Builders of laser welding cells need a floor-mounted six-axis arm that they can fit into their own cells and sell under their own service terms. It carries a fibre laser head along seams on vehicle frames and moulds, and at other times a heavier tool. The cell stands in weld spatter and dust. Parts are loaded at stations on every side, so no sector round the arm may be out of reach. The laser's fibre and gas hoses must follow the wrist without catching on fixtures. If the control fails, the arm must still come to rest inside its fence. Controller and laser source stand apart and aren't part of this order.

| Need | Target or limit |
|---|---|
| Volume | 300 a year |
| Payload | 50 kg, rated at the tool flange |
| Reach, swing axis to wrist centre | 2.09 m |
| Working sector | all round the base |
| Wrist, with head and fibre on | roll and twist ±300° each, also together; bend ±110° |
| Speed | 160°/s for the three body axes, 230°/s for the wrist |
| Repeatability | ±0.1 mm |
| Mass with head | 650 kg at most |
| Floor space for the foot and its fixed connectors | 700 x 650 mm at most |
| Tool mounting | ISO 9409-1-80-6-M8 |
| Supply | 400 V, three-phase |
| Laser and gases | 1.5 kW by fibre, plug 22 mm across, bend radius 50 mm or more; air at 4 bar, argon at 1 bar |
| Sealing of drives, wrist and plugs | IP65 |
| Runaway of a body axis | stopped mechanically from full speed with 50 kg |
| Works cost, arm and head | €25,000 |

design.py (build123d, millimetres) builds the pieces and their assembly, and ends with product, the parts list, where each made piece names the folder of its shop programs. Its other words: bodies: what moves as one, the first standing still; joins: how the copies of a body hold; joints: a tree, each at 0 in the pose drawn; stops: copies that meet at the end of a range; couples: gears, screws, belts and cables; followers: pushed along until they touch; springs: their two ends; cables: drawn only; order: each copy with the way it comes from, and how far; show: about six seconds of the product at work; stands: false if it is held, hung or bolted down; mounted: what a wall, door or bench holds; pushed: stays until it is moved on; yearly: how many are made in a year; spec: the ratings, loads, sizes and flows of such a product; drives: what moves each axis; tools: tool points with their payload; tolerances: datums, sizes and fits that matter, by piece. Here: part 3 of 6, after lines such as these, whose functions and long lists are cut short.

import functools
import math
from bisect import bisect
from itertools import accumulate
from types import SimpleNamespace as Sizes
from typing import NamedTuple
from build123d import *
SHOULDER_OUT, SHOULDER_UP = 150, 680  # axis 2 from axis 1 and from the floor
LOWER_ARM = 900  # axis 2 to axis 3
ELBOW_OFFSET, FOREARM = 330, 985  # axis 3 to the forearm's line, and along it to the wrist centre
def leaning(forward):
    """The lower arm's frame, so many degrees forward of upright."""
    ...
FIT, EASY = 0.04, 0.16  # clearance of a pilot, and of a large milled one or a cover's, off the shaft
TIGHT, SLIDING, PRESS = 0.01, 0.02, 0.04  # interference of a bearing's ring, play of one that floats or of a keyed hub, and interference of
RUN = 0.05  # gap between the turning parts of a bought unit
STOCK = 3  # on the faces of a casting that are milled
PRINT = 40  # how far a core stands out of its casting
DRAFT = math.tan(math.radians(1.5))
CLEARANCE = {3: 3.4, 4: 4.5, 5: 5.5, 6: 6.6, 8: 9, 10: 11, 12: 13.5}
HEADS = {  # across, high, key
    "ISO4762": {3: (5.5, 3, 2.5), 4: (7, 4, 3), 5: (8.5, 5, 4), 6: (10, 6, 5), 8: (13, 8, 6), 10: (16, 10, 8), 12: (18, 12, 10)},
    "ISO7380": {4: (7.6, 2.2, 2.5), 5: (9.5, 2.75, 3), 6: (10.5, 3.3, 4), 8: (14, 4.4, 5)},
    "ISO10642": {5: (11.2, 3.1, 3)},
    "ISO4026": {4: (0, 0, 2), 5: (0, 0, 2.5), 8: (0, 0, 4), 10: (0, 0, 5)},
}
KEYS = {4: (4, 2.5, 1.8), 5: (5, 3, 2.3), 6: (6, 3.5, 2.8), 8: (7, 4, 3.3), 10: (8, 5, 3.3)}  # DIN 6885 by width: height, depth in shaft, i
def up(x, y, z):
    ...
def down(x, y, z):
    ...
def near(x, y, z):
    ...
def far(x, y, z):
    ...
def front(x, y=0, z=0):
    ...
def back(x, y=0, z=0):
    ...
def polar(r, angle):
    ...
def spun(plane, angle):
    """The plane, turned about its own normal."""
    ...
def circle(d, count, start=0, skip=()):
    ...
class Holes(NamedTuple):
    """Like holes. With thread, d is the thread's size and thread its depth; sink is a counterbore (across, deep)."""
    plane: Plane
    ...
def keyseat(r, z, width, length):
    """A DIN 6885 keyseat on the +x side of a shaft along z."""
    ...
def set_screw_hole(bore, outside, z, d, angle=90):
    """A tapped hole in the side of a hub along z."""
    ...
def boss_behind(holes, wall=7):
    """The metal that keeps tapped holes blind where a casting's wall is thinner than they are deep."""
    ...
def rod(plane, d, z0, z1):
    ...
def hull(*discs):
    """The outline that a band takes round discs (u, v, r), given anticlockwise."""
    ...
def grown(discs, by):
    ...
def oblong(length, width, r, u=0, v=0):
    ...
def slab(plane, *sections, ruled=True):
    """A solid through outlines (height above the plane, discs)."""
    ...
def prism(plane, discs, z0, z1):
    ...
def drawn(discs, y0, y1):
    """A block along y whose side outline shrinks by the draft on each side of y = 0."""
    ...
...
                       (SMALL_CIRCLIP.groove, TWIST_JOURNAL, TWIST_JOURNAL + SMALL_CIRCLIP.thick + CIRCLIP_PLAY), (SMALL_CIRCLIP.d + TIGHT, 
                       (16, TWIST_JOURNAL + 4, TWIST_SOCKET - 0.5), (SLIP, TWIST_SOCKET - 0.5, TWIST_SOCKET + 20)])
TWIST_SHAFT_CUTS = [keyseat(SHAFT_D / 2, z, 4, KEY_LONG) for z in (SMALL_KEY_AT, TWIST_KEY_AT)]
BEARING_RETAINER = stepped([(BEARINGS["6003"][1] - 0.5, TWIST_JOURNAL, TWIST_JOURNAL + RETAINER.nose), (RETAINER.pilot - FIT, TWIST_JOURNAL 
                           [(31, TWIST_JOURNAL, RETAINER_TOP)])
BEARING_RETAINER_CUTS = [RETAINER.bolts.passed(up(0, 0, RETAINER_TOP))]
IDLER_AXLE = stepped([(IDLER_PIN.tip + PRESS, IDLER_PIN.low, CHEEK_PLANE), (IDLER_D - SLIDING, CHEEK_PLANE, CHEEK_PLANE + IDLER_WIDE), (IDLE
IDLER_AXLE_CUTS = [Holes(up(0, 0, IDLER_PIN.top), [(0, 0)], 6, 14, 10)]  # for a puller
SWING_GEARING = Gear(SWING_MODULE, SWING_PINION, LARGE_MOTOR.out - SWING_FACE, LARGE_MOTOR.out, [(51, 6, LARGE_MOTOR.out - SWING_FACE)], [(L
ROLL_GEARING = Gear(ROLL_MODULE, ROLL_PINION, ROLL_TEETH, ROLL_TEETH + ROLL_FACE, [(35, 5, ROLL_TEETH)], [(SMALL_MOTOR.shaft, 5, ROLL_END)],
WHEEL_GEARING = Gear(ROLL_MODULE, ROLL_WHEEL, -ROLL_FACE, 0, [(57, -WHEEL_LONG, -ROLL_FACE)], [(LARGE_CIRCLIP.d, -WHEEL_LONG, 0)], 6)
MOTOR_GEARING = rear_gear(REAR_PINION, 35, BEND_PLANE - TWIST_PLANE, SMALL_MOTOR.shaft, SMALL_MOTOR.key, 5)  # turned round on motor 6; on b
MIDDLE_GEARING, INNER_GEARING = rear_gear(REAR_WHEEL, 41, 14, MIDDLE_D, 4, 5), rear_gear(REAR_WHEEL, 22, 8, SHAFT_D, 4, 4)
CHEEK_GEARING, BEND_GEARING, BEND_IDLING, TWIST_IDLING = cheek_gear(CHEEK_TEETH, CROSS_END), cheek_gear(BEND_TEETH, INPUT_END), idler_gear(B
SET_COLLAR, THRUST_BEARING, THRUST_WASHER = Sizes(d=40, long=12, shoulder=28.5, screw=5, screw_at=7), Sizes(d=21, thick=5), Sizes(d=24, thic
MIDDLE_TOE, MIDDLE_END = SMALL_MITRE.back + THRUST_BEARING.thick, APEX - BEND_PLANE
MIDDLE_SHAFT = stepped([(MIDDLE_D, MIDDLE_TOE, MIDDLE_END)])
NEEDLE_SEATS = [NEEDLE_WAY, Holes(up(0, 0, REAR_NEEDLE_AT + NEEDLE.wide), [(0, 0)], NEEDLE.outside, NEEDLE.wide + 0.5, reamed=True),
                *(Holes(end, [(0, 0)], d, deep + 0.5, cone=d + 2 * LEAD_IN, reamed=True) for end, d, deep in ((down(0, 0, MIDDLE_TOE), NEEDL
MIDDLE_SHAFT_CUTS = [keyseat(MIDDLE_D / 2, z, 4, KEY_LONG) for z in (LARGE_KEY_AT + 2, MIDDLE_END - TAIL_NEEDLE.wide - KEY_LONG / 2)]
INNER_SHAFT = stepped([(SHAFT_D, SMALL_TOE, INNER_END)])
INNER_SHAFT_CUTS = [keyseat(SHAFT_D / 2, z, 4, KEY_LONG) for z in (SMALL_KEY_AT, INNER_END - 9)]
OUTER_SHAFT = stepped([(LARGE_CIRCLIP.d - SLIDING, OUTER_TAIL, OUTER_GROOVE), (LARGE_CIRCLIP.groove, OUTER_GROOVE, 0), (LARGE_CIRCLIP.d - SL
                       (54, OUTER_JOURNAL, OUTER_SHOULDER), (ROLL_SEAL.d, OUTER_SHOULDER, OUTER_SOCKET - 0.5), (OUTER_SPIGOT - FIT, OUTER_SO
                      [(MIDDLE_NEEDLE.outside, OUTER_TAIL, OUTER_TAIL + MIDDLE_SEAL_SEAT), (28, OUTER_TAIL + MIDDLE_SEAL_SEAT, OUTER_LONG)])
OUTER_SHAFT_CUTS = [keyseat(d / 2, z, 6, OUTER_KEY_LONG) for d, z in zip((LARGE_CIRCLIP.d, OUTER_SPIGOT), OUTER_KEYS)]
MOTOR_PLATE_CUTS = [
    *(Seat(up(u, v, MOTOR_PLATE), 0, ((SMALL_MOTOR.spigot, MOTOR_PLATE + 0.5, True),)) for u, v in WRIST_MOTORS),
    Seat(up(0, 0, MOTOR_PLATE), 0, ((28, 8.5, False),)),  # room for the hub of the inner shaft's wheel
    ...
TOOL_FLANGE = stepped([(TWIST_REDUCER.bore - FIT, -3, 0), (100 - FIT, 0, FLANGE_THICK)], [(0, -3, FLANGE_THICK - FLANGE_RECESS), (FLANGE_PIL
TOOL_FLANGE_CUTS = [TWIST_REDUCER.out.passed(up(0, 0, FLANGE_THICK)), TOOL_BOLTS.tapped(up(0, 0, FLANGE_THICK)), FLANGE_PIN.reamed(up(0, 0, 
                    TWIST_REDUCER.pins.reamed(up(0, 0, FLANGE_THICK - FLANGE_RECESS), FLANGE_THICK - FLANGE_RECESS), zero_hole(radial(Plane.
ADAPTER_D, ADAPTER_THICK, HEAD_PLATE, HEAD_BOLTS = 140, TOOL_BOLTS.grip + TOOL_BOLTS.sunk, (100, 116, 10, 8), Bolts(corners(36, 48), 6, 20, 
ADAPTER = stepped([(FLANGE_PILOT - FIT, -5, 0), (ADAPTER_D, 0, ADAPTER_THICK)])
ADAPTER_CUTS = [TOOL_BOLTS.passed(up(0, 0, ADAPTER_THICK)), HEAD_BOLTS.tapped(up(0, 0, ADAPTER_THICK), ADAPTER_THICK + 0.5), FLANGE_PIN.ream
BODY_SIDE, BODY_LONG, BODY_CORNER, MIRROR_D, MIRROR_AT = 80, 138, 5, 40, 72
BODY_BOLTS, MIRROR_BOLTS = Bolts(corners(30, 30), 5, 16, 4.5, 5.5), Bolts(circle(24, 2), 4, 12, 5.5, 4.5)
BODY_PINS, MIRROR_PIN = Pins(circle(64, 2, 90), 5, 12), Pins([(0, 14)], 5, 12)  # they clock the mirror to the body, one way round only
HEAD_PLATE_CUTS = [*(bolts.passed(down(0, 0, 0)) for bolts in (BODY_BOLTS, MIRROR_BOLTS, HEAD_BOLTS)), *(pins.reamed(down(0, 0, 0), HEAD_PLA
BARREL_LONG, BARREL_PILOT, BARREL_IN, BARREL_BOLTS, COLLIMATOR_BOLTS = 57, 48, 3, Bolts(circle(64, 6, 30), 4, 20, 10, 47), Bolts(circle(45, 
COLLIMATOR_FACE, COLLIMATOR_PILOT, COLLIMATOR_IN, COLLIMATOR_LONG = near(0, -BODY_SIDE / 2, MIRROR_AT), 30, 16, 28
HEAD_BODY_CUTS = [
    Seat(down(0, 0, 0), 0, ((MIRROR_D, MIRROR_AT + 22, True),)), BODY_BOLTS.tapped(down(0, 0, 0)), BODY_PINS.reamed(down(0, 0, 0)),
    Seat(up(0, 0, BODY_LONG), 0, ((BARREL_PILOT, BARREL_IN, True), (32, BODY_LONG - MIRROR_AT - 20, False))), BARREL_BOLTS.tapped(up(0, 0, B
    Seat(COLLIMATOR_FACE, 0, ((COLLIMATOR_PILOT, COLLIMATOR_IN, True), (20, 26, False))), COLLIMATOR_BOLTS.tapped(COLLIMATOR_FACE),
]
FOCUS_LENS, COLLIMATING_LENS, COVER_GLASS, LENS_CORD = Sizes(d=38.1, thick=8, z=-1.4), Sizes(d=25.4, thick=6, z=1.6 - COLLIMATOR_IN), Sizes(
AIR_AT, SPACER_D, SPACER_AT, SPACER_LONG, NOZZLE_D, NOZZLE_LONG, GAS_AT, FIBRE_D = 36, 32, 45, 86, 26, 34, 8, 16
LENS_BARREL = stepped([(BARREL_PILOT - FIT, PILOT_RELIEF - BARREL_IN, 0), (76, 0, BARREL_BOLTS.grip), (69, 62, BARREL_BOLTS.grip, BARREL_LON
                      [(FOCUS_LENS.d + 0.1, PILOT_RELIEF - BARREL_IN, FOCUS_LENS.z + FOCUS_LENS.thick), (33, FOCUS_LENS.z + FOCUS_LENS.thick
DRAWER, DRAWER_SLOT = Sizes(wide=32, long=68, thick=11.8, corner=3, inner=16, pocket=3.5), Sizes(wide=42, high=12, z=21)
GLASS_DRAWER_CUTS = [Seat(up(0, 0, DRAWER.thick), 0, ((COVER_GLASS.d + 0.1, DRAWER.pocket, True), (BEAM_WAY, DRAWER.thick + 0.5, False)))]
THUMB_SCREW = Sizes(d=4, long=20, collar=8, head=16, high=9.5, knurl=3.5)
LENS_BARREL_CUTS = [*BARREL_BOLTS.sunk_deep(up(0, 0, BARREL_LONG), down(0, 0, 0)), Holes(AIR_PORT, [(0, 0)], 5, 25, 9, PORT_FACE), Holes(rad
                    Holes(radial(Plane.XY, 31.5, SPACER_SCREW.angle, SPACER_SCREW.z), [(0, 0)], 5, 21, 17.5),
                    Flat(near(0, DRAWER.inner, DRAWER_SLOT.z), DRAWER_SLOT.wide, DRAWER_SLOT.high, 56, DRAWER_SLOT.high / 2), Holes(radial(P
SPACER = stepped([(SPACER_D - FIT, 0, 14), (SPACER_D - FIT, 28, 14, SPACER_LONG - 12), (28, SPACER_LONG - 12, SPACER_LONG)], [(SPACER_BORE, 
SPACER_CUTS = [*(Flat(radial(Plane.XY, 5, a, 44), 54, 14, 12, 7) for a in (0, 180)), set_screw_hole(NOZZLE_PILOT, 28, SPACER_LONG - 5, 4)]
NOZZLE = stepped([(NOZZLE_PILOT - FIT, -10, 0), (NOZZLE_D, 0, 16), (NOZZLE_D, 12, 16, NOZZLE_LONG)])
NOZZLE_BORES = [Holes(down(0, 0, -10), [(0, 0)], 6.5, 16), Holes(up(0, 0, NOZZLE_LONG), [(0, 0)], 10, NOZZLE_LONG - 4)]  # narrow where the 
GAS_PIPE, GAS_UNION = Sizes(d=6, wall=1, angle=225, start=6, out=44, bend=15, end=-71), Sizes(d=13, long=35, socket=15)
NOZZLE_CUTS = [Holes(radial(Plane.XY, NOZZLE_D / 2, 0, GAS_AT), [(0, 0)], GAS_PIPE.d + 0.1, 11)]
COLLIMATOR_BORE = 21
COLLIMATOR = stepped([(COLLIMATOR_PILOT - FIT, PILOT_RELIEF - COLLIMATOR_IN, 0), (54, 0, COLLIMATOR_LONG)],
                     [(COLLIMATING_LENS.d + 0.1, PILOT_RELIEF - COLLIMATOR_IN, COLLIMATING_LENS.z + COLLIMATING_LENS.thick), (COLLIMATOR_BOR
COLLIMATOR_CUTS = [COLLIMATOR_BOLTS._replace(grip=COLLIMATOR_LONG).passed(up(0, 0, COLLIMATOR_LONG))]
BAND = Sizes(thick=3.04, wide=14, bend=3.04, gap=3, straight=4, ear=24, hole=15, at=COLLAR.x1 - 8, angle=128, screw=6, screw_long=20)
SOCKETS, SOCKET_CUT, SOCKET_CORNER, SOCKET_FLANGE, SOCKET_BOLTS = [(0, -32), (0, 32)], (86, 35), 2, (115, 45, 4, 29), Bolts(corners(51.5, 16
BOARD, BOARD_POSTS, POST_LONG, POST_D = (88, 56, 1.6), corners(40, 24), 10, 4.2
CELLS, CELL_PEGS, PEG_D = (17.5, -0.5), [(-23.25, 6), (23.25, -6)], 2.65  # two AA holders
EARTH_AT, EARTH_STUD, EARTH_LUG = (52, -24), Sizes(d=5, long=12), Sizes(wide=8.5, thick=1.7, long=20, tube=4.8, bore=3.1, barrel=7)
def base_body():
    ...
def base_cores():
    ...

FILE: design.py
def make_base():
    with BuildPart() as base:
        add(base_body())
        add(base_cores(), mode=Mode.SUBTRACT)
        machine([*BASE_CUTS, BASE_DRIFTS, *CHANNEL_HOLES])
    return base.part

@functools.cache
def turret_body():
    (x, y), high, side = SWING_MOTOR_AT, SWING_PAD_TOP + 6 - SWING_PAD_LOW, near(0, 0, 0)
    with BuildPart() as cast:
        turn(TURRET_DISC, rounds=4, sharp=[SKIRT_LOW - SKIRT_STOCK])
        add(drawn(oblong(SWING_PAD, high, 5, x, SWING_PAD_LOW + high / 2), -50, 150) & prism(Plane.XY, oblong(SWING_PAD + 4, SWING_PAD, 26, x, y), 400, 500))
        add(slab(side, *((-y, discs) for y, discs in PYLON.items())))
        add([drawn(lug, *span) for span, lug in SHOULDER_LUGS.items()])
        turn([(0, -160), (ARM_SWEEP + 3, -160), (ARM_SWEEP, -62), (BARREL / 2 + 1, -52), (BARREL / 2 - 0.5, SHOULDER_FACE - STOCK), (0, SHOULDER_FACE - STOCK)], far(SHOULDER_OUT, 0, SHOULDER_UP), mode=Mode.SUBTRACT)
        turn([(0, SHOULDER_FACE - STOCK), (BARREL / 2, SHOULDER_FACE - STOCK), (HOOD_D / 2 - 0.2, SHOULDER_RIM + STOCK), (0, SHOULDER_RIM + STOCK)], far(SHOULDER_OUT, 0, SHOULDER_UP))
        add(drawn(oblong(40, TURRET_CLAMP.wide + 14, 4, TURRET_CLAMP.x + 20, TURRET_CLAMP.z), 0, TURRET_CLAMP.pad))
        add(drawn(oblong(400, LEDGE_THICK + 9, 8, 0, DECK - 16), -200, -90) & prism(Plane.XY, DECK_LEDGE, 400, 500))
        dog = oblong(DECK_DOG.wide, DECK_DOG.high, 5, DECK_DOG.x, DECK_DOG.z)
        add(slab(side, (176, grown(dog, 1)), (-DECK_DOG.y, dog)))
        for lean, (start, under) in DECK_RELIEFS.items():
            toward = math.copysign(1, under)
            add(leaning(lean) * Pos(0, start, under) * Rot(-2 * toward, 0, 0) * Solid.make_box(450, 200, 100, Plane((0, -200, -50 - 50 * toward))), mode=Mode.SUBTRACT)
    return cast.part


@functools.cache
def turret_cores():
    axis = far(SHOULDER_OUT, 0, SHOULDER_UP)
    with BuildPart() as barrel:
        turn([(0, SHOULDER_MOTOR + STOCK), (BARREL_ROOM / 2, SHOULDER_MOTOR + STOCK), (BARREL_ROOM / 2 + 1, SHOULDER_RIM + PRINT), (0, SHOULDER_RIM + PRINT)], axis, 3)
        add(rod(axis, LARGE_MOTOR.spigot - 2 * STOCK, 0, SHOULDER_RIM))
        add(rod(axis, SHOULDER_REDUCER.pilot - 2 * STOCK, -PRINT, 8))
        for (start, end), outline in PYLON_POCKETS.items():
            add(prism(near(0, 0, 0), outline, -end, -start))
        add(rod(up(PYLON_WAY.x, PYLON_WAY.y, 0), PYLON_WAY.d, 520, 600))
    with BuildPart() as skirt:
        (inner, outer), rim, low, seat = (d / 2 for d in BOLT_RING), SKIRT_HOLLOW / 2 - STOCK, SKIRT_LOW - PRINT, CARRIER_TOP - STOCK
        turn([(0, low), (rim, low), (rim, DECK_UNDER), (outer + 2, DECK_UNDER), (outer, seat - 8), (outer - 14, seat - 8), (outer - 14, seat), (inner, seat), (inner - 2, DECK_UNDER), (0, DECK_UNDER)], rounds=3, sharp=[low])
        add([rod(up(*SWING_MOTOR_AT, 0), 100, seat, DECK), rod(up(*RELIEF_BACKING.at, 0), RELIEF_BACKING.d, RELIEF_BACKING.low, DECK)], mode=Mode.SUBTRACT)
        add(rod(Plane.XY, SWING_REDUCER.bore - 2 * STOCK, 400, DECK + PRINT / 2))
    return [barrel.part, skirt.part, rod(up(*SWING_MOTOR_AT, 0), PINION_ROOM - 2 * STOCK, 429, SWING_PAD_TOP + PRINT)]


def make_turret():
    with BuildPart() as turret:
        add(turret_body())
        add(turret_cores(), mode=Mode.SUBTRACT)
        machine(TURRET_CUTS)
    return turret.part


def hood_notches(wall, floor):
    """The notches for the screws, open to the side; with wall, the metal round them."""
    outlines = [[(1.2 * u, 1.2 * v, HOOD_NOTCH / 2 + 5), (u, v, HOOD_NOTCH / 2)] for u, v in HOOD_BOLTS.spots]
    return [slab(Plane.XY, (floor, grown(notch, wall)), (110, grown(notch, wall + 3))) for notch in outlines]


@functools.cache
def hood_body():
    with BuildPart() as cast:
        with BuildSketch(Plane.XZ) as half:
            Polygon(*HOOD_OUTSIDE, align=None)
            fillet([v for v in half.vertices() if v.X > 0 and v.Y > 0], HOOD_ROUND)
        revolve(axis=Axis.Z)
        add(hood_notches(0, HOOD_BOLTS.grip + HOOD_BOLTS.sunk), mode=Mode.SUBTRACT)
    return cast.part


@functools.cache
def hood_cores():
    with BuildPart() as room:
        with BuildSketch(Plane.XZ) as half:
            (_, low), (rim, _), (waist, shoulder), (crown, top), _ = HOOD_OUTSIDE
            Polygon((0, low - 1), (rim - HOOD_WALL + 0.5, low - 1), (waist - HOOD_WALL, shoulder - 2.5), (crown - 2.5, top - HOOD_WALL), (0, top - HOOD_WALL), align=None)
            fillet([v for v in half.vertices() if v.X > 0 and v.Y > 0], HOOD_ROUND - HOOD_WALL)
        revolve(axis=Axis.Z)
        add(hood_notches(HOOD_WALL - 1, -10), mode=Mode.SUBTRACT)
    return [room.part]


def make_motor_hood():
    with BuildPart() as hood:
        add(hood_body())
        add(hood_cores(), mode=Mode.SUBTRACT)
        machine(HOOD_CUTS)
    return hood.part


def drawn_along_z(discs, z0, z1):
    return slab(Plane.XY, *((z, grown(discs, -DRAFT * abs(z))) for z in (z0, 0, z1)))


@functools.cache
def arm_body():
    with BuildPart() as cast:
        add(body(ARM_ROWS, count=20))
        for x, hub in ((0, SHOULDER_HUB), (LOWER_ARM, ELBOW_HUB)):
            add(rod(far(x, 0, 0), hub.d, hub.outer - STOCK, hub.inner + STOCK))
        add(prism(near(0, 0, 0), PEAR_RIM, 200, STOCK - ELBOW_HUB.outer))
        add(prism(spun(far(ARM_CLAMP.x, ARM_CLAMP.seat, 0), 90), ridged(oblong(ARM_CLAMP.pad, ARM_CLAMP.wide + 4, 8)), -16, STOCK))
        add([prism(near(0, 0, 0), PEAR_STEP, 200, -PEAR_STEP_TOP), drawn_along_z(PLATE_PAD, *PLATE_PAD_SPAN)])
        for dog in (SHOULDER_DOG, ELBOW_DOG):
            add(drawn_along_z(oblong(dog.wide, 74, 5, dog.x, dog.top - 37), dog.faces[0] - STOCK, dog.faces[1] + STOCK))
        add(drawn_along_z(oblong(30, 24, 4, SHOULDER_HUB.d / 2, SHOULDER_HUB.inner - 12), *SHOULDER_DOG.faces))  # ties the dog to the hub
    return cast.part


@functools.cache
def arm_cores():
    with BuildPart() as room:
        add(body(ARM_ROWS[1:-1], ARM_WALL, 16))
        add([rod(far(0, 0, 0), SHOULDER_HUB.d, -300, 0), rod(far(0, 0, 0), SHOULDER_HUB.d + 2 * ARM_WALL, -300, SHOULDER_HUB.outer + ARM_WALL)], mode=Mode.SUBTRACT)
        add(rod(far(LOWER_ARM, 0, 0), 240, -300, 0), mode=Mode.SUBTRACT)
        add(prism(near(0, 0, 0), [(LOWER_ARM, 0, 125), (776, 0, 80)], -ELBOW_HUB.floor - ARM_WALL, 300), mode=Mode.SUBTRACT)
        add([prism(Plane.XY, outline, *span) for outline, span in DOG_PILLARS], mode=Mode.SUBTRACT)
        add([boss for holes in (*ARM_HOLES, ARM_FRONT_HOLE, PEAR_HOLES, PEAR_FLOOR_HOLES) for boss in boss_behind(holes)], mode=Mode.SUBTRACT)
        for x in ARM_PORTS:
            add(rod(far(x, 0, 0), ARM_PORT, -170, -114 + PRINT))
    with BuildPart() as shoulder:
        add(rod(far(0, 0, 0), SHOULDER_HUB.recess - 2 * STOCK, SHOULDER_HUB.outer - PRINT, SHOULDER_HUB.floor - STOCK))
        add(rod(far(0, 0, 0), SHOULDER_HUB.hole - 2 * STOCK, SHOULDER_HUB.outer, SHOULDER_HUB.inner))
        add(rod(far(0, 0, 0), 244 - 2 * STOCK, SHOULDER_OUTPUT + 10, SHOULDER_HUB.inner + PRINT))
    with BuildPart() as elbow:
        add(prism(near(0, 0, 0), PEAR_RECESS, -PEAR_FLOOR, PRINT - ELBOW_HUB.outer))
        fillet(elbow.faces().sort_by(Axis.Y)[-1].edges(), 5)
        add(rod(far(LOWER_ARM, 0, 0), ELBOW_HUB.hole - 2 * STOCK, ELBOW_HUB.outer, ELBOW_HUB.inner))
        add(rod(far(LOWER_ARM, 0, 0), 212 - 2 * STOCK, ELBOW_HUB.output + 10, ELBOW_HUB.inner + PRINT))
    return [room.part, shoulder.part, elbow.part]


def make_lower_arm():
    with BuildPart() as arm:
        add(arm_body())
        add(arm_cores(), mode=Mode.SUBTRACT)
        machine(ARM_CUTS)
    return arm.part


def outlines(rows, by=0, limit=1000):
    """Side outlines by y as sections above near(0, 0, 0), grown by so much and kept within a half width."""
    return [(-max(-limit, min(y, limit)), grown(discs, by)) for y, discs in rows.items()]


@functools.cache
def housing_body():
    side = near(0, 0, 0)
    with BuildPart() as cast:
        add(slab(side, *outlines(HEAD_NEAR)))
        fillet(cast.faces().sort_by(Axis.Y)[0].edges(), 6)
        add(slab(side, *outlines(HEAD_FAR), ruled=False))
        add(slab(front(0), (40, grown(NOSE, -12)), (120, NOSE), (HOUSING_FRONT + STOCK, NOSE)))
        turn([(0, 80), (COVER_D / 2 + 1, 80), (COVER_D / 2 + 0.5, STOCK - COVER_FACE), (0, STOCK - COVER_FACE)], near(COVER_AT[0], 0, COVER_AT[1]))
        turn([(0, ELBOW_FACE - STOCK), (HOOD_D / 2 - 1.5, ELBOW_FACE - STOCK), (HOOD_D / 2 + 0.6, 0), (HOOD_D / 2, ELBOW_RIM + STOCK), (0, ELBOW_RIM + STOCK)], far(0, 0, -ELBOW_OFFSET))
        add(slab(side, *((h, [(0, -ELBOW_OFFSET, 120)] + discs) for h, discs in outlines(CHIN))))
        add(slab(side, (-24, grown(THROAT, -1)), (0, THROAT), (90, grown(THROAT, -2))))
        add([drawn(BROW, *BROW_SPAN), drawn(ELBOW_LUG, ELBOW_LUG_TOP, 0)])
        turn(STAY_PAD, STAY_FACE)
        for leg in (STRUT, STRUT_FOOT):
            add(slab(side, (-STRUT_SPAN[0], grown(leg, -2)), (0, leg), (-STRUT_SPAN[1], grown(leg, -1))))
    return cast.part


@functools.cache
def housing_cores():
    side, barrel = near(0, 0, 0), far(0, 0, -ELBOW_OFFSET)
    with BuildPart() as core:
        add(slab(side, *outlines({-82: HEAD_NEAR[-95], **HEAD_FAR}, -HOUSING_WALL, 87)))
        add(slab(side, *((h, [(0, -ELBOW_OFFSET, 100)] + discs) for h, discs in outlines({-76: CHIN[-92], -6: CHIN[-10], 20: CHIN[30]}, -HOUSING_WALL))))
        add(rod(barrel, HOOD_D - 10, -120, 120), mode=Mode.SUBTRACT)
        add(prism(front(0), grown(NOSE, 2), 122, 200), mode=Mode.SUBTRACT)
        add([rod(near(x, 0, z), 24, 72, 100) for x, z in HEAD_HOLES], mode=Mode.SUBTRACT)
        add([rod(near(COVER_AT[0], 0, COVER_AT[1]), 236, 78, 100), rod(CROWN_HOLE, 28, -20, 0)], mode=Mode.SUBTRACT)
        add([boss for holes in BROW_HOLES for boss in boss_behind(holes)], mode=Mode.SUBTRACT)
        add(prism(front(0), MOTOR_WAY, -30, HOUSING_FRONT + PRINT))
        add(rod(near(COVER_AT[0], 0, COVER_AT[1]), COVER_HOLE - 2 * STOCK, 60, PRINT - COVER_FACE))
        add(rod(far(CHIN_PORT.x, 0, CHIN_PORT.z), CHIN_PORT.d, 0, 30 + PRINT))
        turn([(0, -PRINT + ELBOW_FACE), (98, -PRINT + ELBOW_FACE), (98, ELBOW_FACE + 8), (51, ELBOW_FACE + 8), (51, ELBOW_MOTOR + STOCK), (92, ELBOW_MOTOR + STOCK), (BARREL_ROOM / 2, -44),
              (BARREL_ROOM / 2, ELBOW_RIM + PRINT), (0, ELBOW_RIM + PRINT)], barrel)
        add(rod(up(0, -8, 0), 44, -250, -150))
    return [core.part]


def make_elbow_housing():
    with BuildPart() as housing:
        add(housing_body())
        add(housing_cores(), mode=Mode.SUBTRACT)
        machine(HOUSING_CUTS)
    return housing.part


@functools.cache
def forearm_body():
    pad = [(FOREARM_PAD.x1 - FOREARM_PAD.high / 2, 0, FOREARM_PAD.high / 2), (FOREARM_PAD.x0 + FOREARM_PAD.high / 2, 0, FOREARM_PAD.high / 2)]
    with BuildPart() as cast:
        add(slab(front(0), *((x, ridged(outline)) for x, outline in GEAR_CASE)))
        add(body(FOREARM_ROWS, count=10))
        turn([(0, 496), (88, 496), (COLLAR.d / 2 - 2, 508), (COLLAR.d / 2 - 2, FOREARM_FRONT + STOCK), (0, FOREARM_FRONT + STOCK)], front(0))
        for side in (near, far):
            add(slab(side(0, 0, 0), (70, grown(pad, 16)), (FOREARM_PAD.y + 1, pad)) & gabled(200, 520, FOREARM_PAD.y, 60))
    return cast.part


@functools.cache
def forearm_cores():
    with BuildPart() as core:
        add(body([(FOREARM_WEB[1], *FOREARM_ROWS[0][1:]), *FOREARM_ROWS[1:-1], (500, -80, 80, -80, 80, 2.05)], FOREARM_WALL, 8))
        add([rod(front(0), 200, *ROLL_WALL), *(boss for holes in FOREARM_FITTINGS for boss in boss_behind(holes))], mode=Mode.SUBTRACT)
        add(rod(front(0), 48, ROLL_WALL[0] - 10, 490))
        add(rod(front(0), ROLL_REDUCER.pilot - 2 * STOCK, ROLL_WALL[1], FOREARM_FRONT + PRINT))
        add(rod(front(0), 54, 200, 270))
        add(prism(front(0), GEAR_ROOM, FOREARM_BACK - PRINT, FOREARM_WEB[0] - 2))
    return [core.part]


def make_forearm():
    with BuildPart() as forearm:
        add(forearm_body())
        add(forearm_cores(), mode=Mode.SUBTRACT)
        machine(FOREARM_CUTS)
    return forearm.part


@functools.cache
def wrist_body():
    with BuildPart() as cast:
        add(body(WRIST_ROWS, count=8))
        add(rod(front(0), NECK_D, NECK_FRONT - STOCK, -250))
        add(rod(front(0), NECK_BORE + 2 * STOCK, NECK_FRONT - NECK_PILOT - STOCK, -250))
        for side, outline, way in ((near, NEAR_CHEEK, 0), (far, FAR_CHEEK, -1)):
            cheek = prism(side(0, 0, 0), outline, 56, CHEEK_OUT + 0.2)
            add(cheek.fillet(CHEEK_ROUND, cheek.faces().sort_by(Axis.Y)[way].edges()) & gabled(-250, 100, CHEEK_OUT, 100))
        add(wedge(CROTCH, 120, -CHEEK_IN, CHEEK_IN, 100, 0.18), mode=Mode.SUBTRACT)
        add(rod(far(CROSS, 0, 0), CROTCH_D, -70, 70))
        add(rod(near(0, 0, 0), 136, BOSS_IN - 2, 70))
        add(rod(far(0, 0, 0), 104, BOSS_IN - 2, 70))
        add(wedge(-100, 120, -BOSS_IN, BOSS_IN, 100), mode=Mode.SUBTRACT)
        add(rod(near(0, 0, 0), LARGE_COVER.d + 4, 80, LARGE_COVER.face + STOCK))
        for side, x in ((near, CROSS), (far, CROSS), (far, 0)):
            add(rod(side(x, 0, 0), SMALL_COVER.d + 6, 74, SMALL_COVER.face + STOCK))
    return cast.part


@functools.cache
def wrist_cores():
    with BuildPart() as core:
        add(rod(far(CROSS, 0, 0), CARTRIDGE.d - 6, -90, 90))
        add(rod(front(0), CARTRIDGE.d - 6, NECK_FRONT - NECK_PILOT - PRINT, CROSS))
        for side, x, bore in ((near, CROSS, SMALL_COVER.bore), (far, CROSS, SMALL_COVER.bore), (far, 0, SMALL_COVER.bore), (near, 0, LARGE_COVER.bore)):
            add(rod(side(x, 0, 0), bore - 6, CARTRIDGE.seat + 3, CHEEK_OUT + PRINT))
        for side, bore, half, idlers in ((near, BEND_REDUCER.pilot - 6, GEAR_WAY.near, NEAR_IDLERS), (far, 68, GEAR_WAY.far, FAR_IDLERS)):
            add([prism(side(0, 0, 0), [(0, 0, r), (x, 0, r)], GEAR_WAY.y0, GEAR_WAY.y1) for x, r in ((idlers[0], half), (CROSS, GEAR_WAY.rear))])
            add([rod(side(x, 0, 0), IDLER_PIN.boss, GEAR_WAY.y0, CHEEK_PLANE + STOCK) for x in idlers], mode=Mode.SUBTRACT)
            add(rod(side(0, 0, 0), bore, 0, 90))
    return [core.part]


def make_wrist_body():
    with BuildPart() as wrist:
        add(wrist_body())
        add(wrist_cores(), mode=Mode.SUBTRACT)
        machine(WRIST_CUTS + WRIST_HOLES)
    return wrist.part


@functools.cache
def hand_body():
    with BuildPart() as cast:
        turn(HAND_NOSE, front(0))
        add(rod(far(0, 0, 0), HAND_HUB, -HAND_HALF - STOCK, HAND_HALF + STOCK))
        add(slab(front(0), (0, oblong(120, 90, 20)), (92, oblong(120, 84, 41))))
    return cast.part


@functools.cache
def hand_cores():
    with BuildPart() as core:
        add(rod(near(0, 0, 0), BEND_REDUCER.pilot - 4, BEND_OUTPUT + 6, HAND_HALF + PRINT))
        add(rod(far(0, 0, 0), 27, -14, HAND_HALF + PRINT))
        add(rod(front(0), 27, 0, HAND_FRONT))
        add(rod(front(0), TWIST_REDUCER.pilot - 6, HAND_FRONT - 27, HAND_FRONT + PRINT))
    return core.part.solids()


def make_tilting_housing():
    with BuildPart() as hand:
        add(hand_body())
        add(hand_cores(), mode=Mode.SUBTRACT)
        machine(HAND_CUTS)
    return hand.part


# ================================================================== turned, milled and sheet pieces
def turned(section, cuts=()):
    with BuildPart() as piece:
        turn(section)
        machine(cuts)
    return piece.part


def make_cable_tube():
    return turned(CABLE_TUBE, CABLE_TUBE_CUTS)


def make_shoulder_cover():
    return turned(SHOULDER_COVER, SHOULDER_COVER_CUTS)


def make_elbow_disc():
    return turned(ELBOW_DISC, ELBOW_DISC_CUTS)


def make_housing_cover():
    return turned(HOUSING_COVER, HOUSING_COVER_CUTS)


def make_collar():
    return turned(COLLAR_RING, COLLAR_CUTS)


def make_wrist_neck():
    return turned(NECK, NECK_CUTS)


def make_bend_cover():
    return turned(BEND_COVER, BEND_COVER_CUTS)


def make_pulley_cover():
    return turned(PULLEY_COVER, PULLEY_COVER_CUTS)

def make_cross_cartridge():
    return turned(CROSS_CARTRIDGE, CROSS_CARTRIDGE_CUTS)


def make_cross_spacer():
    return turned(CROSS_SPACER)


def make_axial_cartridge():
    return turned(AXIAL_CARTRIDGE, AXIAL_CARTRIDGE_CUTS)


def make_trunnion():
    return turned(TRUNNION_SLEEVE, TRUNNION_CUTS)


def make_outer_shaft():
    return turned(OUTER_SHAFT, OUTER_SHAFT_CUTS)


def make_middle_shaft():
    with BuildPart() as shaft:
        turn(MIDDLE_SHAFT)
        add(rod(Plane.XY, MIDDLE_BORE, MIDDLE_TOE, MIDDLE_END), mode=Mode.SUBTRACT)
        machine(NEEDLE_SEATS + MIDDLE_SHAFT_CUTS)
    return shaft.part


def make_inner_shaft():
    return turned(INNER_SHAFT, INNER_SHAFT_CUTS)


def make_bend_cross_shaft():
    return turned(BEND_CROSS_SHAFT, BEND_CROSS_CUTS)


def make_twist_cross_shaft():
    return turned(TWIST_CROSS_SHAFT, TWIST_CROSS_CUTS)


def make_twist_shaft():
    return turned(TWIST_SHAFT, TWIST_SHAFT_CUTS)


def make_bearing_retainer():
    return turned(BEARING_RETAINER, BEARING_RETAINER_CUTS)


def make_idler_pin():
    return turned(IDLER_AXLE, IDLER_AXLE_CUTS)


def make_swing_buffer():
    return turned(buffer_section(SWING_BUFFER))


def make_shoulder_buffer():
    return turned(buffer_section(SHOULDER_BUFFER))


def make_elbow_buffer():
    return turned(buffer_section(ELBOW_BUFFER))


def make_stop_slider():
    with BuildPart() as slider:
        with BuildSketch():
            RectangleRounded(SLIDER.long, SLIDER.wide, SLIDER.corner)
        extrude(amount=SLIDER.high)
        machine(STOP_SLIDER_CUTS)
    return slider.part


def make_swing_dog():
    with BuildPart() as dog:
        with BuildSketch():
            RectangleRounded(SWING_DOG.long, SWING_DOG.wide, SWING_DOG.corner)
        extrude(amount=SWING_DOG.high)
        machine(SWING_DOG_CUTS)
    return dog.part


def make_tool_flange():
    return turned(TOOL_FLANGE, TOOL_FLANGE_CUTS)


def make_head_adapter():
    return turned(ADAPTER, ADAPTER_CUTS)


def make_lens_barrel():
    return turned(LENS_BARREL, LENS_BARREL_CUTS)


def make_glass_drawer():
    with BuildPart() as drawer:
        with BuildSketch():
            with Locations((0, DRAWER.long / 2 - DRAWER.inner)):
                RectangleRounded(DRAWER.wide, DRAWER.long, DRAWER.corner)
        extrude(amount=DRAWER.thick)
        machine(GLASS_DRAWER_CUTS)
    return drawer.part


def make_gas_pipe():
    with BuildPart() as pipe:
        with BuildLine(Plane.XZ) as path:
            FilletPolyline((GAS_PIPE.start, GAS_AT), (GAS_PIPE.out, GAS_AT), (GAS_PIPE.out, GAS_PIPE.end), radius=GAS_PIPE.bend)
        with BuildSketch(front(GAS_PIPE.start, 0, GAS_AT)):
            Circle(GAS_PIPE.d / 2)
            Circle(GAS_PIPE.d / 2 - GAS_PIPE.wall, mode=Mode.SUBTRACT)
        sweep(path=path.line)
    return pipe.part


def make_slotted_spacer():
    return turned(SPACER, SPACER_CUTS)


def make_gas_nozzle():
    return turned(NOZZLE, NOZZLE_BORES + NOZZLE_CUTS)


def make_collimator():
    return turned(COLLIMATOR, COLLIMATOR_CUTS)


def gear_blank(gear):
    return stepped([*gear.hub, (gear.module * (gear.teeth + 2), gear.z0, gear.z1), *gear.journal], gear.bore)


def gear_cuts(gear):
    return [set_screw_hole(gear.bore[0][0], gear.hub[0][0], gear.screw_at, gear.screw)] if gear.screw else []


def spur_gear(gear):
    bore, low, high = gear.bore[0]
    with BuildPart() as wheel:
        extrude(spur(gear.module, gear.teeth, gear.z0, gear.backlash), gear.z1 - gear.z0, dir=(0, 0, 1))
        for step in (*gear.hub, *gear.journal):
            add(rod(Plane.XY, *step))
        turn([(r + 0.01 * (r > gear.module * gear.teeth / 2), z) for r, z in gear_blank(gear)], mode=Mode.INTERSECT)
        if gear.key:
            keyway(bore, gear.key, low, high)
        machine(gear_cuts(gear))
    return wheel.part


def make_swing_pinion():
    return spur_gear(SWING_GEARING)


def make_roll_pinion():
    return spur_gear(ROLL_GEARING)


def make_roll_wheel():
    return spur_gear(WHEEL_GEARING)


def make_motor_pinion():
    return spur_gear(MOTOR_GEARING)


def make_middle_wheel():
    return spur_gear(MIDDLE_GEARING)


def make_inner_wheel():
    return spur_gear(INNER_GEARING)


def make_cheek_gear():
    return spur_gear(CHEEK_GEARING)


def make_bend_gear():
    return spur_gear(BEND_GEARING)


def make_bend_idler():
    return spur_gear(BEND_IDLING)


def make_twist_idler():
    return spur_gear(TWIST_IDLING)


def make_motor_plate():
    with BuildPart() as plate:
        extrude(Face(hull(*NOSE)), MOTOR_PLATE, dir=(0, 0, 1))
        machine(MOTOR_PLATE_CUTS)
    return plate.part


def make_head_plate():
    length, width, thick, corner = HEAD_PLATE
    with BuildPart() as plate:
        with BuildSketch():
            RectangleRounded(length, width, corner)
        extrude(amount=thick)
        machine(HEAD_PLATE_CUTS)
    return plate.part


def make_head_body():
    with BuildPart() as block:
        with BuildSketch():
            RectangleRounded(BODY_SIDE, BODY_SIDE, BODY_CORNER)
        extrude(amount=BODY_LONG)
        machine(HEAD_BODY_CUTS)
    return block.part


def box_plate(sizes, cuts, openings=()):
    with BuildPart() as plate:
        with BuildSketch():
            RectangleRounded(*sizes.size, PLATE_CORNER)
            for place in openings:
                with Locations(place):
                    RectangleRounded(*SOCKET_CUT, SOCKET_CORNER, mode=Mode.SUBTRACT)
            with Locations(*sizes.bolts.spots):
                Circle(CLEARANCE[sizes.bolts.d] / 2, mode=Mode.SUBTRACT)
        extrude(amount=PLATE_THICK)
        machine(cuts)
    return plate.part


def make_connector_plate():
    return box_plate(CONNECTOR_PLATE, CONNECTOR_PLATE_CUTS, SOCKETS)


def make_battery_cover():
    return box_plate(BATTERY_COVER, BATTERY_COVER_CUTS)


CONNECTOR_PLATE_CUTS = [*(SOCKET_BOLTS.tapped(up(u, v, PLATE_THICK), PLATE_THICK + 0.5) for u, v in SOCKETS), HARNESS_CLAMP.bolts.tapped(up(0, 0, PLATE_THICK), PLATE_THICK + 0.5),
                        Holes(up(0, 0, PLATE_THICK), [EARTH_AT], EARTH_STUD.d, PLATE_THICK + 2)]  # the paint is masked round the stud
BATTERY_COVER_CUTS = [Holes(up(0, 0, PLATE_THICK), BOARD_POSTS, POST_D, PLATE_THICK + 2)]


def bracket_flat(end):
    """The bracket's outline and slot, with the glands' flange laid flat as far as u = end: a pad and a long strip, with tabs for clip, reel and spacer."""
    pad, top, tab, (stay_u, stay_v), (clip_u, clip_v) = BRACKET_SIZE.pad, BRACKET_SIZE.top, BRACKET_SIZE.tab, *STAY_BOLTS.spots, *CLIP_BOLTS.spots
    fields = [(-pad, pad, top, TAKE_UP.v), (0, end, FIXED_RUN - GLAND_FLANGE.wide / 2, FIXED_RUN + GLAND_FLANGE.wide / 2),
              (REEL_AT[0] - tab, pad, TAKE_UP.v - BRACKET_SIZE.strip / 2, TAKE_UP.v + BRACKET_SIZE.strip / 2), (clip_u - tab, clip_u + tab, TAKE_UP.v, clip_v + tab),
              (REEL_AT[0] - tab, REEL_AT[0] + tab, TAKE_UP.v, REEL_AT[1] + REEL.bolts.spots[0][1] + tab), (stay_u - tab, stay_u + tab, stay_v - tab, TAKE_UP.v)]
    with BuildSketch(mode=Mode.PRIVATE) as flat:
        for u0, u1, v0, v1 in fields:
            with Locations((u0, v0)):
                Rectangle(u1 - u0, v1 - v0, align=Align.MIN)
        fillet([corner for corner in flat.vertices() if corner.X < end - 1], BRACKET_SIZE.corner)
        fillet(flat.vertices().group_by(Axis.X)[-1], GLAND_FLANGE.corner)
        with Locations(((SHEAVE_AT - CARRIAGE.pins + TAKE_UP.front) / 2, TAKE_UP.v)):
            SlotOverall(TAKE_UP.stroke + CARRIAGE.pins + CARRIAGE.tongue, CARRIAGE.tongue + TAKE_UP.play, mode=Mode.SUBTRACT)
    return flat.sketch


def make_line_bracket():
    knee = GLAND_FLANGE.u - GLAND_FLANGE.bend
    flat = bracket_flat(knee + GLAND_FLANGE.high)
    with BuildPart() as bracket:
        extrude(flat, PLATE_THICK)
        split(bisect_by=back(knee))
        revolve(bracket.faces().sort_by(Axis.X)[-1], Axis((knee, 0, PLATE_THICK + GLAND_FLANGE.bend), (0, -1, 0)), 90)
        extrude(bracket.faces().sort_by(Axis.Z)[-1], GLAND_FLANGE.high - GLAND_FLANGE.bend)
        fillet(bracket.edges().filter_by(Axis.X).group_by(Axis.Z)[-1], GLAND_FLANGE.corner)
        add([rod(up(u, v, 0), d, 0, PLATE_THICK) for (u, v), d in BRACKET_HOLES.items()], mode=Mode.SUBTRACT)
        add([rod(Plane(GLAND_FACE.location * Pos(place)), thread + GLAND_PLAY, -PLATE_THICK, 0) for place, thread in LINE_GLANDS.items()], mode=Mode.SUBTRACT)
        chamfer([edge for edge in bracket.edges() if round(edge.length, 2) not in (PLATE_THICK, GLAND_FLANGE.wide)], BRACKET_SIZE.edge)  # the cut edges are brushed
    return bracket.part


def make_line_carriage():
    with BuildPart() as carriage:
        with BuildSketch():
            RectangleRounded(CARRIAGE.long, CARRIAGE.wide, CARRIAGE.corner)
        extrude(amount=CARRIAGE.foot)
        with BuildSketch():
            SlotCenterToCenter(CARRIAGE.pins, CARRIAGE.tongue)
        extrude(amount=CARRIAGE_HIGH)
        machine(CARRIAGE_CUTS)
    return carriage.part


def sheave_flank(round_r, rim):
    """Where a flank of the groove leaves its round, and where it reaches the radius rim: (r, z from the groove's middle)."""
    across, inward = polar(round_r, SHEAVE.flare)
    return (SHEAVE_GROOVE - inward, across), (rim, across + (rim - SHEAVE_GROOVE + inward) * math.tan(math.radians(SHEAVE.flare)))


def make_line_sheave():
    (r0, z0), (r1, z1) = sheave_flank(SHEAVE.groove, SHEAVE.d / 2 + 1)
    with BuildPart() as sheave:
        turn(SHEAVE_BLANK)
        with BuildSketch(near(0, 0, SHEAVE.wide / 2)):
            with BuildLine():
                ThreePointArc((r0, -z0), (SHEAVE_GROOVE - SHEAVE.groove, 0), (r0, z0))
                Polyline((r0, z0), (r1, z1), (r1, -z1), (r0, -z0))
            make_face()
        revolve(axis=Axis.Z, mode=Mode.SUBTRACT)
        machine([SHEAVE_BORE, SHEAVE_HOLES])
    return sheave.part


def make_line_guide():
    with BuildPart() as guide:
        turn(GUIDE_BLANK)
        with BuildSketch(Plane.XZ):
            with BuildLine():
                ThreePointArc(*GUIDE_FLARE)
                Polyline(GUIDE_FLARE[0], (0, GUIDE.long / 2), (0, -GUIDE.long / 2), GUIDE_FLARE[-1])
            make_face()
        revolve(axis=Axis.Z, mode=Mode.SUBTRACT)
    return guide.part


def band_shape():
    """A half band: the angle that its roll stops short of the split, and the centre of the bend to its ear."""
    reach = COLLAR.d / 2 + BAND.thick + BAND.bend
    short = math.degrees(math.atan2(BAND.straight, reach) + math.asin((BAND.gap + BAND.thick + BAND.bend) / math.hypot(reach, BAND.straight)))
    return short, (math.sqrt(reach**2 + BAND.straight**2 - (BAND.gap + BAND.thick + BAND.bend) ** 2), BAND.gap + BAND.thick + BAND.bend)


BAND_SHORT, BAND_KNEE = band_shape()
BAND_EAR = BAND_KNEE[0] + BAND.hole


def make_band_half():
    def side(r, bend):
        knee = lambda angle: (BAND_KNEE[0] + polar(bend, angle)[0], BAND_KNEE[1] + polar(bend, angle)[1])
        ThreePointArc((0, r), polar(r, 45), polar(r, BAND_SHORT))
        Line(polar(r, BAND_SHORT), knee(180 + BAND_SHORT))
        ThreePointArc(knee(180 + BAND_SHORT), knee(230), knee(270))
        return Line(knee(270), (BAND_KNEE[0] + BAND.ear, knee(270)[1])) @ 1

    with BuildPart() as band:
        with BuildSketch():
            with BuildLine():
                Line(side(COLLAR.d / 2, BAND.bend + BAND.thick), side(COLLAR.d / 2 + BAND.thick, BAND.bend))
                Line((0, COLLAR.d / 2), (0, COLLAR.d / 2 + BAND.thick))
            make_face()
            mirror(about=Plane.YZ)
        extrude(amount=BAND.wide / 2, both=True)
        add([rod(far(x, 0, 0), CLEARANCE[BAND.screw], 0, 12) for x in (BAND_EAR, -BAND_EAR)], mode=Mode.SUBTRACT)
    return band.part


def make_battery_board():
    with BuildPart() as board:
        with BuildSketch():
            Rectangle(*BOARD[:2])
            with Locations(*BOARD_POSTS):
                Circle(1.6, mode=Mode.SUBTRACT)
            with Locations([(u, cell + v) for cell in CELLS for u, v in CELL_PEGS]):
                Circle(PEG_D / 2, mode=Mode.SUBTRACT)
        extrude(amount=BOARD[2])
    return board.part


# ================================================================== bought parts
def tube(outside, bore, z0, z1):
    return [(bore / 2, z0), (outside / 2, z0), (outside / 2, z1), (bore / 2, z1)]


def steps(rows):
    return [(d / 2, z) for d, z0, z1 in rows for z in (z0, z1)]


def hexagon(across, z0, z1, mode=Mode.ADD):
    extrude(Face(Wire.make_polygon([(u, v, z0) for u, v in circle(across / math.cos(math.pi / 6), 6)])), z1 - z0, dir=(0, 0, 1), mode=mode)


@functools.cache
def make_screw(standard, d, length):
    across, high, key = HEADS[standard][d]
    tip = [(0, -length), (0.4 * d, -length), (d / 2, 0.1 * d - length)]
    head = {"ISO4762": [(d / 2, 0), (across / 2, 0), (across / 2, 0.9 * high), (across / 2 - 0.1 * high, high), (0, high)],
            "ISO7380": [(d / 2, 0), (across / 2, 0), (across / 2, 0.15 * high), (0.4 * across, 0.65 * high), (0.22 * across, high), (0, high)],
            "ISO10642": [(d / 2, -high), (across / 2, 0), (0, 0)], "ISO4026": [(d / 2, 0), (0, 0)]}[standard]
    with BuildPart() as screw:
        turn(tip + head)
        hexagon(key, head[-1][1] - 0.5 * d, head[-1][1], Mode.SUBTRACT)
    return screw.part


def make_nut(d, across, high):
    with BuildPart() as nut:
        hexagon(across, 0, high)
        Hole(d / 2)
    return nut.part


def make_key(width, length):
    with BuildPart() as key:
        with BuildSketch(Plane.XY):
            SlotOverall(length, width)
        extrude(amount=KEYS[width][0])
    return key.part


def make_dowel(d, length):
    return turned(stepped([(d, 0, length)]))


def make_diamond_dowel(d, length):
    """Its round half is pressed in. The other half bears on two lands, at ±y, and gives along x, toward the pilot."""
    with BuildPart() as dowel:
        turn(stepped([(d + 2 * TIGHT, 0, length / 2), (d - FIT, length / 2, length)]))
        with BuildSketch(Plane.XY.offset(length / 2)):
            Circle(d)
            Polygon((0.4 * d, 0), (0, 0.7 * d), (-0.4 * d, 0), (0, -0.7 * d), mode=Mode.SUBTRACT)
        extrude(amount=length / 2, mode=Mode.SUBTRACT)
    return dowel.part


def make_circlip(clip):
    """As it sits in its groove, with its gap on -y."""
    inner, across = clip.groove / 2, (clip.gap + clip.lug_wide) / 2
    with BuildPart() as ring:
        with BuildSketch() as flat:
            with Locations((0, 0.2 * clip.wide)):
                Circle(inner + 0.8 * clip.wide)  # off centre: the ring thins towards its lugs
            with Locations((-across, -0.6 * inner), (across, -0.6 * inner)):
                Rectangle(clip.lug_wide, inner + clip.lug, align=(Align.CENTER, Align.MAX))
            Circle(inner + clip.lug, mode=Mode.INTERSECT)
            Circle(inner, mode=Mode.SUBTRACT)
            Rectangle(clip.gap, inner + 2 * clip.lug, align=(Align.CENTER, Align.MAX), mode=Mode.SUBTRACT)
            fillet(flat.vertices(), 0.15 * clip.wide)
            low = math.sqrt((inner + clip.lug - clip.hole) ** 2 - across ** 2)
            with Locations((-across, -low), (across, -low)):
                Circle(clip.hole / 2, mode=Mode.SUBTRACT)  # for the pliers
        extrude(amount=clip.thick)
    return ring.part


def make_o_ring(bore, cord):
    with BuildPart() as ring:
        Torus((bore + cord) / 2, cord / 2)
    return ring.part


def face_groove(face, bore, cord):
    """Cuts the groove of an O-ring into a face: the cord is squeezed by a fifth."""
    turn(tube(bore + 2.8 * cord, bore, -0.8 * cord, 0), face, mode=Mode.SUBTRACT)


def make_bearing_ring(d, outside, wide, outer):
    """One ring of a sealed ball bearing; the outer one carries the balls and the recessed seals."""
    r, ball = (d + 0.32 * (outside - d)) / 2, 0.06 * (outside - d)
    race = [(r, 0.3 * wide), (r - ball, 0.5 * wide), (r, 0.7 * wide)]
    if not outer:
        return turned([(d / 2, 0), (r, 0), *race, (r, wide), (d / 2, wide)])
    lip = outside / 2 - 0.11 * (outside - d)
    return turned([(outside / 2, 0), (outside / 2, wide), (lip, wide), (lip, wide - 0.3), *((u + RUN, z) for u, z in [(r, wide - 0.3), *race[::-1], (r, 0.3)]), (lip, 0.3), (lip, 0)])


def make_needle_bearing(needle):
    return turned(tube(needle.outside + PRESS, needle.d + 0.03, 0, needle.wide))


def make_shim(bore):
    return turned(tube(bore + 2 * SHIM.rim, bore + RUN, 0, SHIM.thick))


def make_shaft_ring(ring):
    """A thrust washer or a thrust bearing on the inner shaft."""
    return turned(tube(ring.d, SHAFT_D + RUN, 0, ring.thick))


def make_washer(washer):
    return turned(tube(washer.d, washer.hole, 0, washer.thick))


SET_COLLAR_HOLE = set_screw_hole(MIDDLE_D, SET_COLLAR.d, SET_COLLAR.screw_at, SET_COLLAR.screw)


def make_set_collar():
    return turned(stepped([(SET_COLLAR.shoulder, 0, 1), (SET_COLLAR.d, 1, SET_COLLAR.long)], [(MIDDLE_D, 0, SET_COLLAR.long)]), [SET_COLLAR_HOLE])


def make_standoff():
    return turned(tube(POST_D, 3, 0, POST_LONG))


def make_cover_glass():
    return turned(stepped([(COVER_GLASS.d, 0, COVER_GLASS.thick)]))


def make_lip_seal(seal):
    """Its open side, at the top, faces the grease."""
    r, rim, wide = seal.d / 2, seal.outside / 2, seal.wide
    skin = min(2, (rim - r) / 3.75)
    return turned([(r + skin, 0), (rim, 0), (rim, wide), (rim - skin, wide), (rim - skin, skin), (r + 1.75 * skin, skin), (r + 1.5 * skin, wide - skin), (r + skin / 2, wide - skin), (r, wide - 1.75 * skin)])


def motor_inside(motor):
    """The stator's and the rotor's diameter, and where the magnets begin and end behind the flange."""
    return getattr(motor, "core", (0.85 * motor.side, 0.5 * motor.side, -motor.rear[0] + 0.14 * motor.side, -motor.bolts.grip - 0.08 * motor.side))

def make_motor_case(motor):
    outside, _, low, high = motor_inside(motor)
    with BuildPart() as case:
        with BuildSketch():
            Rectangle(motor.side, motor.side)
            Circle(motor.corner / 2, mode=Mode.INTERSECT)
            with Locations(*motor.bolts.spots):
                Circle(CLEARANCE[motor.bolts.d] / 2, mode=Mode.SUBTRACT)
        extrude(amount=-motor.bolts.grip)
        with BuildSketch():
            RegularPolygon(motor.side / 2 - 2, 8, major_radius=False, rotation=22.5)
        extrude(amount=-motor.rear[0])
        add(rod(Plane.XY, motor.spigot - FIT, 0, MOTOR_SPIGOT))
        add(rod(Plane.XY, outside, low - 2, high + 2), mode=Mode.SUBTRACT)
        add(rod(Plane.XY, motor.shaft + 2 * RUN, -motor.rear[0], MOTOR_SPIGOT), mode=Mode.SUBTRACT)
        add(rod(Plane.XY, motor.seal.outside, MOTOR_SPIGOT - motor.seal.wide, MOTOR_SPIGOT), mode=Mode.SUBTRACT)
        if motor.face_ring:
            face_groove(Plane.XY, *motor.face_ring)
    return case.part


def make_motor_stator(motor):
    outside, d, low, high = motor_inside(motor)
    return turned(tube(outside, d + 1, low, high))


def make_motor_rotor(motor):
    _, d, low, high = motor_inside(motor)
    stator, brake, encoder = (-z for z in motor.rear)
    height, sunk, _ = KEYS[motor.key]
    with BuildPart() as rotor:
        turn([(0, encoder + 12), *steps([(0.6 * motor.encoder, encoder + 12, encoder + 14), (0.4 * motor.shaft, encoder + 14, brake + 2), (motor.shaft, brake + 2, stator - 14),
                                         (0.75 * motor.brake, stator - 14, stator - 8), (motor.shaft, stator - 8, low), (d, low, high), (motor.shaft, high, motor.out)]), (0, motor.out)])
        add(removed(keyseat(motor.shaft / 2, motor.out / 2 + 5, motor.key, motor.out - 16)._replace(clear=height)))
    return rotor.part


def motor_sockets(motor):
    """The mouths of the power and the encoder socket: angled ones at the side of a large motor, straight ones at the back of a small one."""
    if motor is SMALL_MOTOR:
        return [down(0, way * SOCKET_APART / 2, -motor.rear[2] - SOCKET_OUT) for way in (-1, 1)]
    return [up(motor.side / 2 + 10, way * SOCKET_APART / 2, SOCKET_OUT - motor.rear[0]) for way in (-1, 1)]


def make_motor_brake(motor):
    stator, brake, _ = (-z for z in motor.rear)
    hollow = [(motor.shaft + 2, brake, stator - 14 - RUN), (0.75 * motor.brake + 2, stator - 14 - RUN, stator - 8 + RUN), (motor.shaft + 2, stator - 8 + RUN, stator)]
    with BuildPart() as housing:
        turn(steps([(motor.brake, brake, stator)]) + steps(hollow)[::-1])
        for mouth in motor_sockets(motor) * (motor is not SMALL_MOTOR):
            add(rod(mouth, SOCKET_D, -2 * SOCKET_OUT, 0))
            add(Solid.make_box(30, SOCKET_D - 4, SOCKET_OUT - 2, Plane(mouth.from_local_coords((-30, 2 - SOCKET_D / 2, 1 - 2 * SOCKET_OUT)))))
    return housing.part


def make_motor_encoder(motor):
    _, brake, encoder = (-z for z in motor.rear)
    r = motor.encoder / 2
    with BuildPart() as cap:
        turn([(0, encoder), (r - 4, encoder), (r, encoder + 4), (r, brake), (r - 4, brake), (r - 4, encoder + 8), (0, encoder + 8)])
        if motor is SMALL_MOTOR:
            add([rod(mouth, SOCKET_D, -SOCKET_OUT - 3, 0) for mouth in motor_sockets(motor)])
    return cap.part


def centring(d):
    """A reducer's centring diameter as ground: the larger, the further under its nominal size."""
    return d - (FIT if d < 100 else 2 * FIT if d < 200 else 2.5 * FIT)


def carrier_steps(unit, gap=0):
    """The carrier's outside: its middle, with the cycloid discs, runs in the pin ring between the two main bearings."""
    a, b, swell = 0.3 * unit.length, 0.7 * unit.length, 0.05 * unit.carrier
    return [(centring(unit.carrier) + 2 * gap, 0, a - gap), (unit.carrier + swell + 2 * gap, a - gap, b + gap), (centring(unit.carrier) + 2 * gap, b + gap, unit.length)]


def crank_steps(unit, gap=0):
    """The input's outside, with the collar that locates it."""
    (d, z0, z1), *rest = unit.input
    a, b = max(z0, 0) + 6, max(z0, 0) + 14
    return [(d + 2 * gap, z0 - gap, a - gap), (d + 5 + 2 * gap, a - gap, b + gap), (d + 2 * gap, b + gap, z1 + gap), *rest]


def flange_of(unit):
    return max(unit.case)


def reducer_holes(unit):
    """The holes in a reducer's case and in its carrier."""
    _, z0, z1 = flange_of(unit)
    if unit is SWING_REDUCER:
        return unit.bolts.tapped(up(0, 0, z1), z1 - z0), unit.out.passed(up(0, 0, unit.length))
    if unit is BEND_REDUCER:
        return unit.bolts.passed(up(0, 0, z1)), unit.out.passed(up(0, 0, unit.length))
    return unit.bolts.passed(down(0, 0, z0)), unit.out.tapped(down(0, 0, 0))


def make_reducer_case(unit):
    outside = [(centring(d) if d == unit.pilot else d, z0, z1) for d, z0, z1 in unit.case]
    groove = ring_groove(unit.pilot, unit.ring, unit.cord)
    with BuildPart() as case:
        turn(stepped(outside))
        turn([(0, -1), *steps([(d, -1 if z0 == 0 else z0, z1 + 20 * (z1 == unit.length)) for d, z0, z1 in carrier_steps(unit, RUN)]), (0, unit.length + 20)], mode=Mode.SUBTRACT)
        turn(tube(unit.pilot + 2, *groove), mode=Mode.SUBTRACT)
        machine(reducer_holes(unit)[:1])
        if unit is BEND_REDUCER:
            machine([BEND_CASE_PINS.reamed(down(0, 0, flange_of(unit)[1]))])
    return case.part


def make_reducer_carrier(unit):
    crank = crank_steps(unit, RUN)[:3]
    with BuildPart() as carrier:
        turn([(0, 0), *steps(carrier_steps(unit)), (0, unit.length)])
        add(rod(Plane.XY, unit.bore, 0, unit.length), mode=Mode.SUBTRACT)
        turn([(0, crank[0][1]), *steps(crank), (0, crank[-1][2])], up(getattr(unit, "gear_at", 0), 0, 0), mode=Mode.SUBTRACT)
        machine(reducer_holes(unit)[1:])
        if unit.face_ring:
            face_groove(down(0, 0, 0), *unit.face_ring)
        if hasattr(unit, "pins"):
            machine([unit.pins.reamed(down(0, 0, 0))])
    return carrier.part


def make_reducer_input(unit):
    crank = crank_steps(unit)
    with BuildPart() as shaft:
        turn(stepped(crank, unit.hollow))
        if unit.hollow:
            keyway(unit.hollow[1][0], unit.key, *unit.hollow[1][1:])
        elif unit is SWING_REDUCER:
            extrude(spur(SWING_MODULE, SWING_GEAR, crank[0][1]), SWING_FACE, dir=(0, 0, -1))
        else:
            machine(BEND_INPUT_CUTS)
    return shaft.part


def mitre_hub(gear, bore):
    return gear.hub - 10 * (bore + 20 < gear.hub)


def make_mitre_gear(gear, bore):
    """A straight bevel gear of 45 degrees, its apex at the origin; the teeth stand a quarter pitch off the keyway, so that two alike mesh."""
    m, r, s = gear.module, gear.module * gear.teeth / 2, math.sqrt(0.5)
    side, toe, hub = flank(m, gear.teeth / s, 1.5 * BACKLASH, 2), 1 - gear.face * s / r, mitre_hub(gear, bore) / 2
    rays = [(q * s / (2 * r - q * s), math.tau * (k + 0.25) / gear.teeth + way * a / s) for k in range(gear.teeth) for way in (-1, 1) for q, a in side[::-way]]
    cone = lambda z: Wire.make_polygon([(z * t * math.cos(a), z * t * math.sin(a), z) for t, a in rays])
    heel = lambda h: (r + h * m * s, r - h * m * s)
    with BuildPart() as wheel:
        add(Solid.make_loft([cone(3), cone(r + 2 * m)], True))
        turn([(0, toe * heel(-1.4)[1]), tuple(toe * v for v in heel(-1.4)), tuple(toe * v for v in heel(2)), heel(2), heel(-1.8), (0, heel(-1.8)[1])], mode=Mode.INTERSECT)
        rows = [(2 * hub, r, gear.back - SHIM.thick)] if bore < MIDDLE_D else [(2 * hub, r, gear.back - 1), (bore + 3.5, gear.back - 1, gear.back)]
        turn([(0, r), *steps(rows), (0, rows[-1][2])])
        add(rod(Plane.XY, bore, 0, gear.back), mode=Mode.SUBTRACT)
        keyway(bore, CROSS_END.key if bore == CROSS_D else 4, 0, gear.back)
        machine([set_screw_hole(bore, 2 * hub, gear.screw_at, gear.screw)])
    return wheel.part


def make_lens(lens):
    """A plano-convex lens with a flat rim."""
    with BuildPart() as glass:
        with BuildSketch(Plane.XZ):
            with BuildLine():
                r = lens.d / 2
                Polyline((r - 4, 0), (r, 0), (r, lens.thick), (0, lens.thick), (0, -1.2))
                TangentArc((0, -1.2), (r - 4, 0), tangent=(1, 0))
            make_face()
        revolve(axis=Axis.Z)
    return glass.part


MIRROR_HOLES = MIRROR_BOLTS.tapped(down(0, 0, 0))


def make_mirror():
    with BuildPart() as copper:
        add(rod(Plane.XY, MIRROR_D - FIT, 0, MIRROR_AT + MIRROR_D))
        split(bisect_by=Plane((0, 0, MIRROR_AT), z_dir=(0, -1, 1)), keep=Keep.BOTTOM)
        machine([MIRROR_HOLES, MIRROR_PIN.reamed(down(0, 0, 0))])
    return copper.part


FIBRE_SOCKET, FIBRE_LONG, FITTING_LONG = Sizes(d=30, long=27, ferrule=18, pins_at=-9, pins=(3, 22)), 45, 20


def make_fibre_socket():
    """The bayonet's pins enter by two slots, and a quarter turn locks them in its groove."""
    flange, top, (pin, across) = COLLIMATOR_BOLTS.grip - COLLIMATOR_LONG, FIBRE_SOCKET.long, FIBRE_SOCKET.pins
    with BuildPart() as socket:
        turn(stepped([(COLLIMATOR_BORE - FIT, -3, 0), (54, 0, flange), (FIBRE_SOCKET.d, flange, top)], [(12, -3, top - FIBRE_SOCKET.ferrule), (FIBRE_D, top - FIBRE_SOCKET.ferrule, top)]))
        add(rod(up(0, 0, top + FIBRE_SOCKET.pins_at), across + 1, -pin / 2 - RUN, pin / 2 + RUN), mode=Mode.SUBTRACT)
        add(prism(Plane.XY, oblong(pin + 0.4, across + 1, 0.5), top + FIBRE_SOCKET.pins_at, top), mode=Mode.SUBTRACT)
        machine([COLLIMATOR_BOLTS._replace(grip=flange).passed(down(0, 0, 0))])
    return socket.part


def make_fibre_plug():
    """Its tail is a boot that keeps the fibre's bend wide."""
    pin, across = FIBRE_SOCKET.pins
    with BuildPart() as plug:
        turn(stepped([(FIBRE_D - FIT, -FIBRE_SOCKET.ferrule, 0), (20, 0, 20), (20, 9, 20, FIBRE_LONG)]))
        add(rod(front(0, 0, FIBRE_SOCKET.pins_at), pin, -across / 2, across / 2))
    return plug.part


def make_thumb_screw():
    screw = THUMB_SCREW
    with BuildPart() as thumb:
        turn(stepped([(screw.d, -screw.long, 0), (screw.collar, 0, screw.high - screw.knurl), (screw.head, screw.high - screw.knurl, screw.high)]))
        add([rod(up(u, v, 0), 0.6, 0, screw.high) for u, v in circle(screw.head, 24)], mode=Mode.SUBTRACT)
    return thumb.part


def make_push_in_union():
    return turned(stepped([(GAS_UNION.d, 0, GAS_UNION.long)], [(GAS_PIPE.d - PRESS, 0, GAS_UNION.socket), (4, GAS_UNION.socket, GAS_UNION.long)]))


def make_tube_bush():
    return turned(stepped([(TUBE_BUSH.d + PRESS, -TUBE_BUSH.long, 0), (TUBE_BUSH.flange, 0, TUBE_BUSH.thick)], [(TUBE_BUSH.bore, -TUBE_BUSH.long, 0), (TUBE_BUSH.bore, TUBE_BUSH.bore + 6, 0, TUBE_BUSH.thick)]))
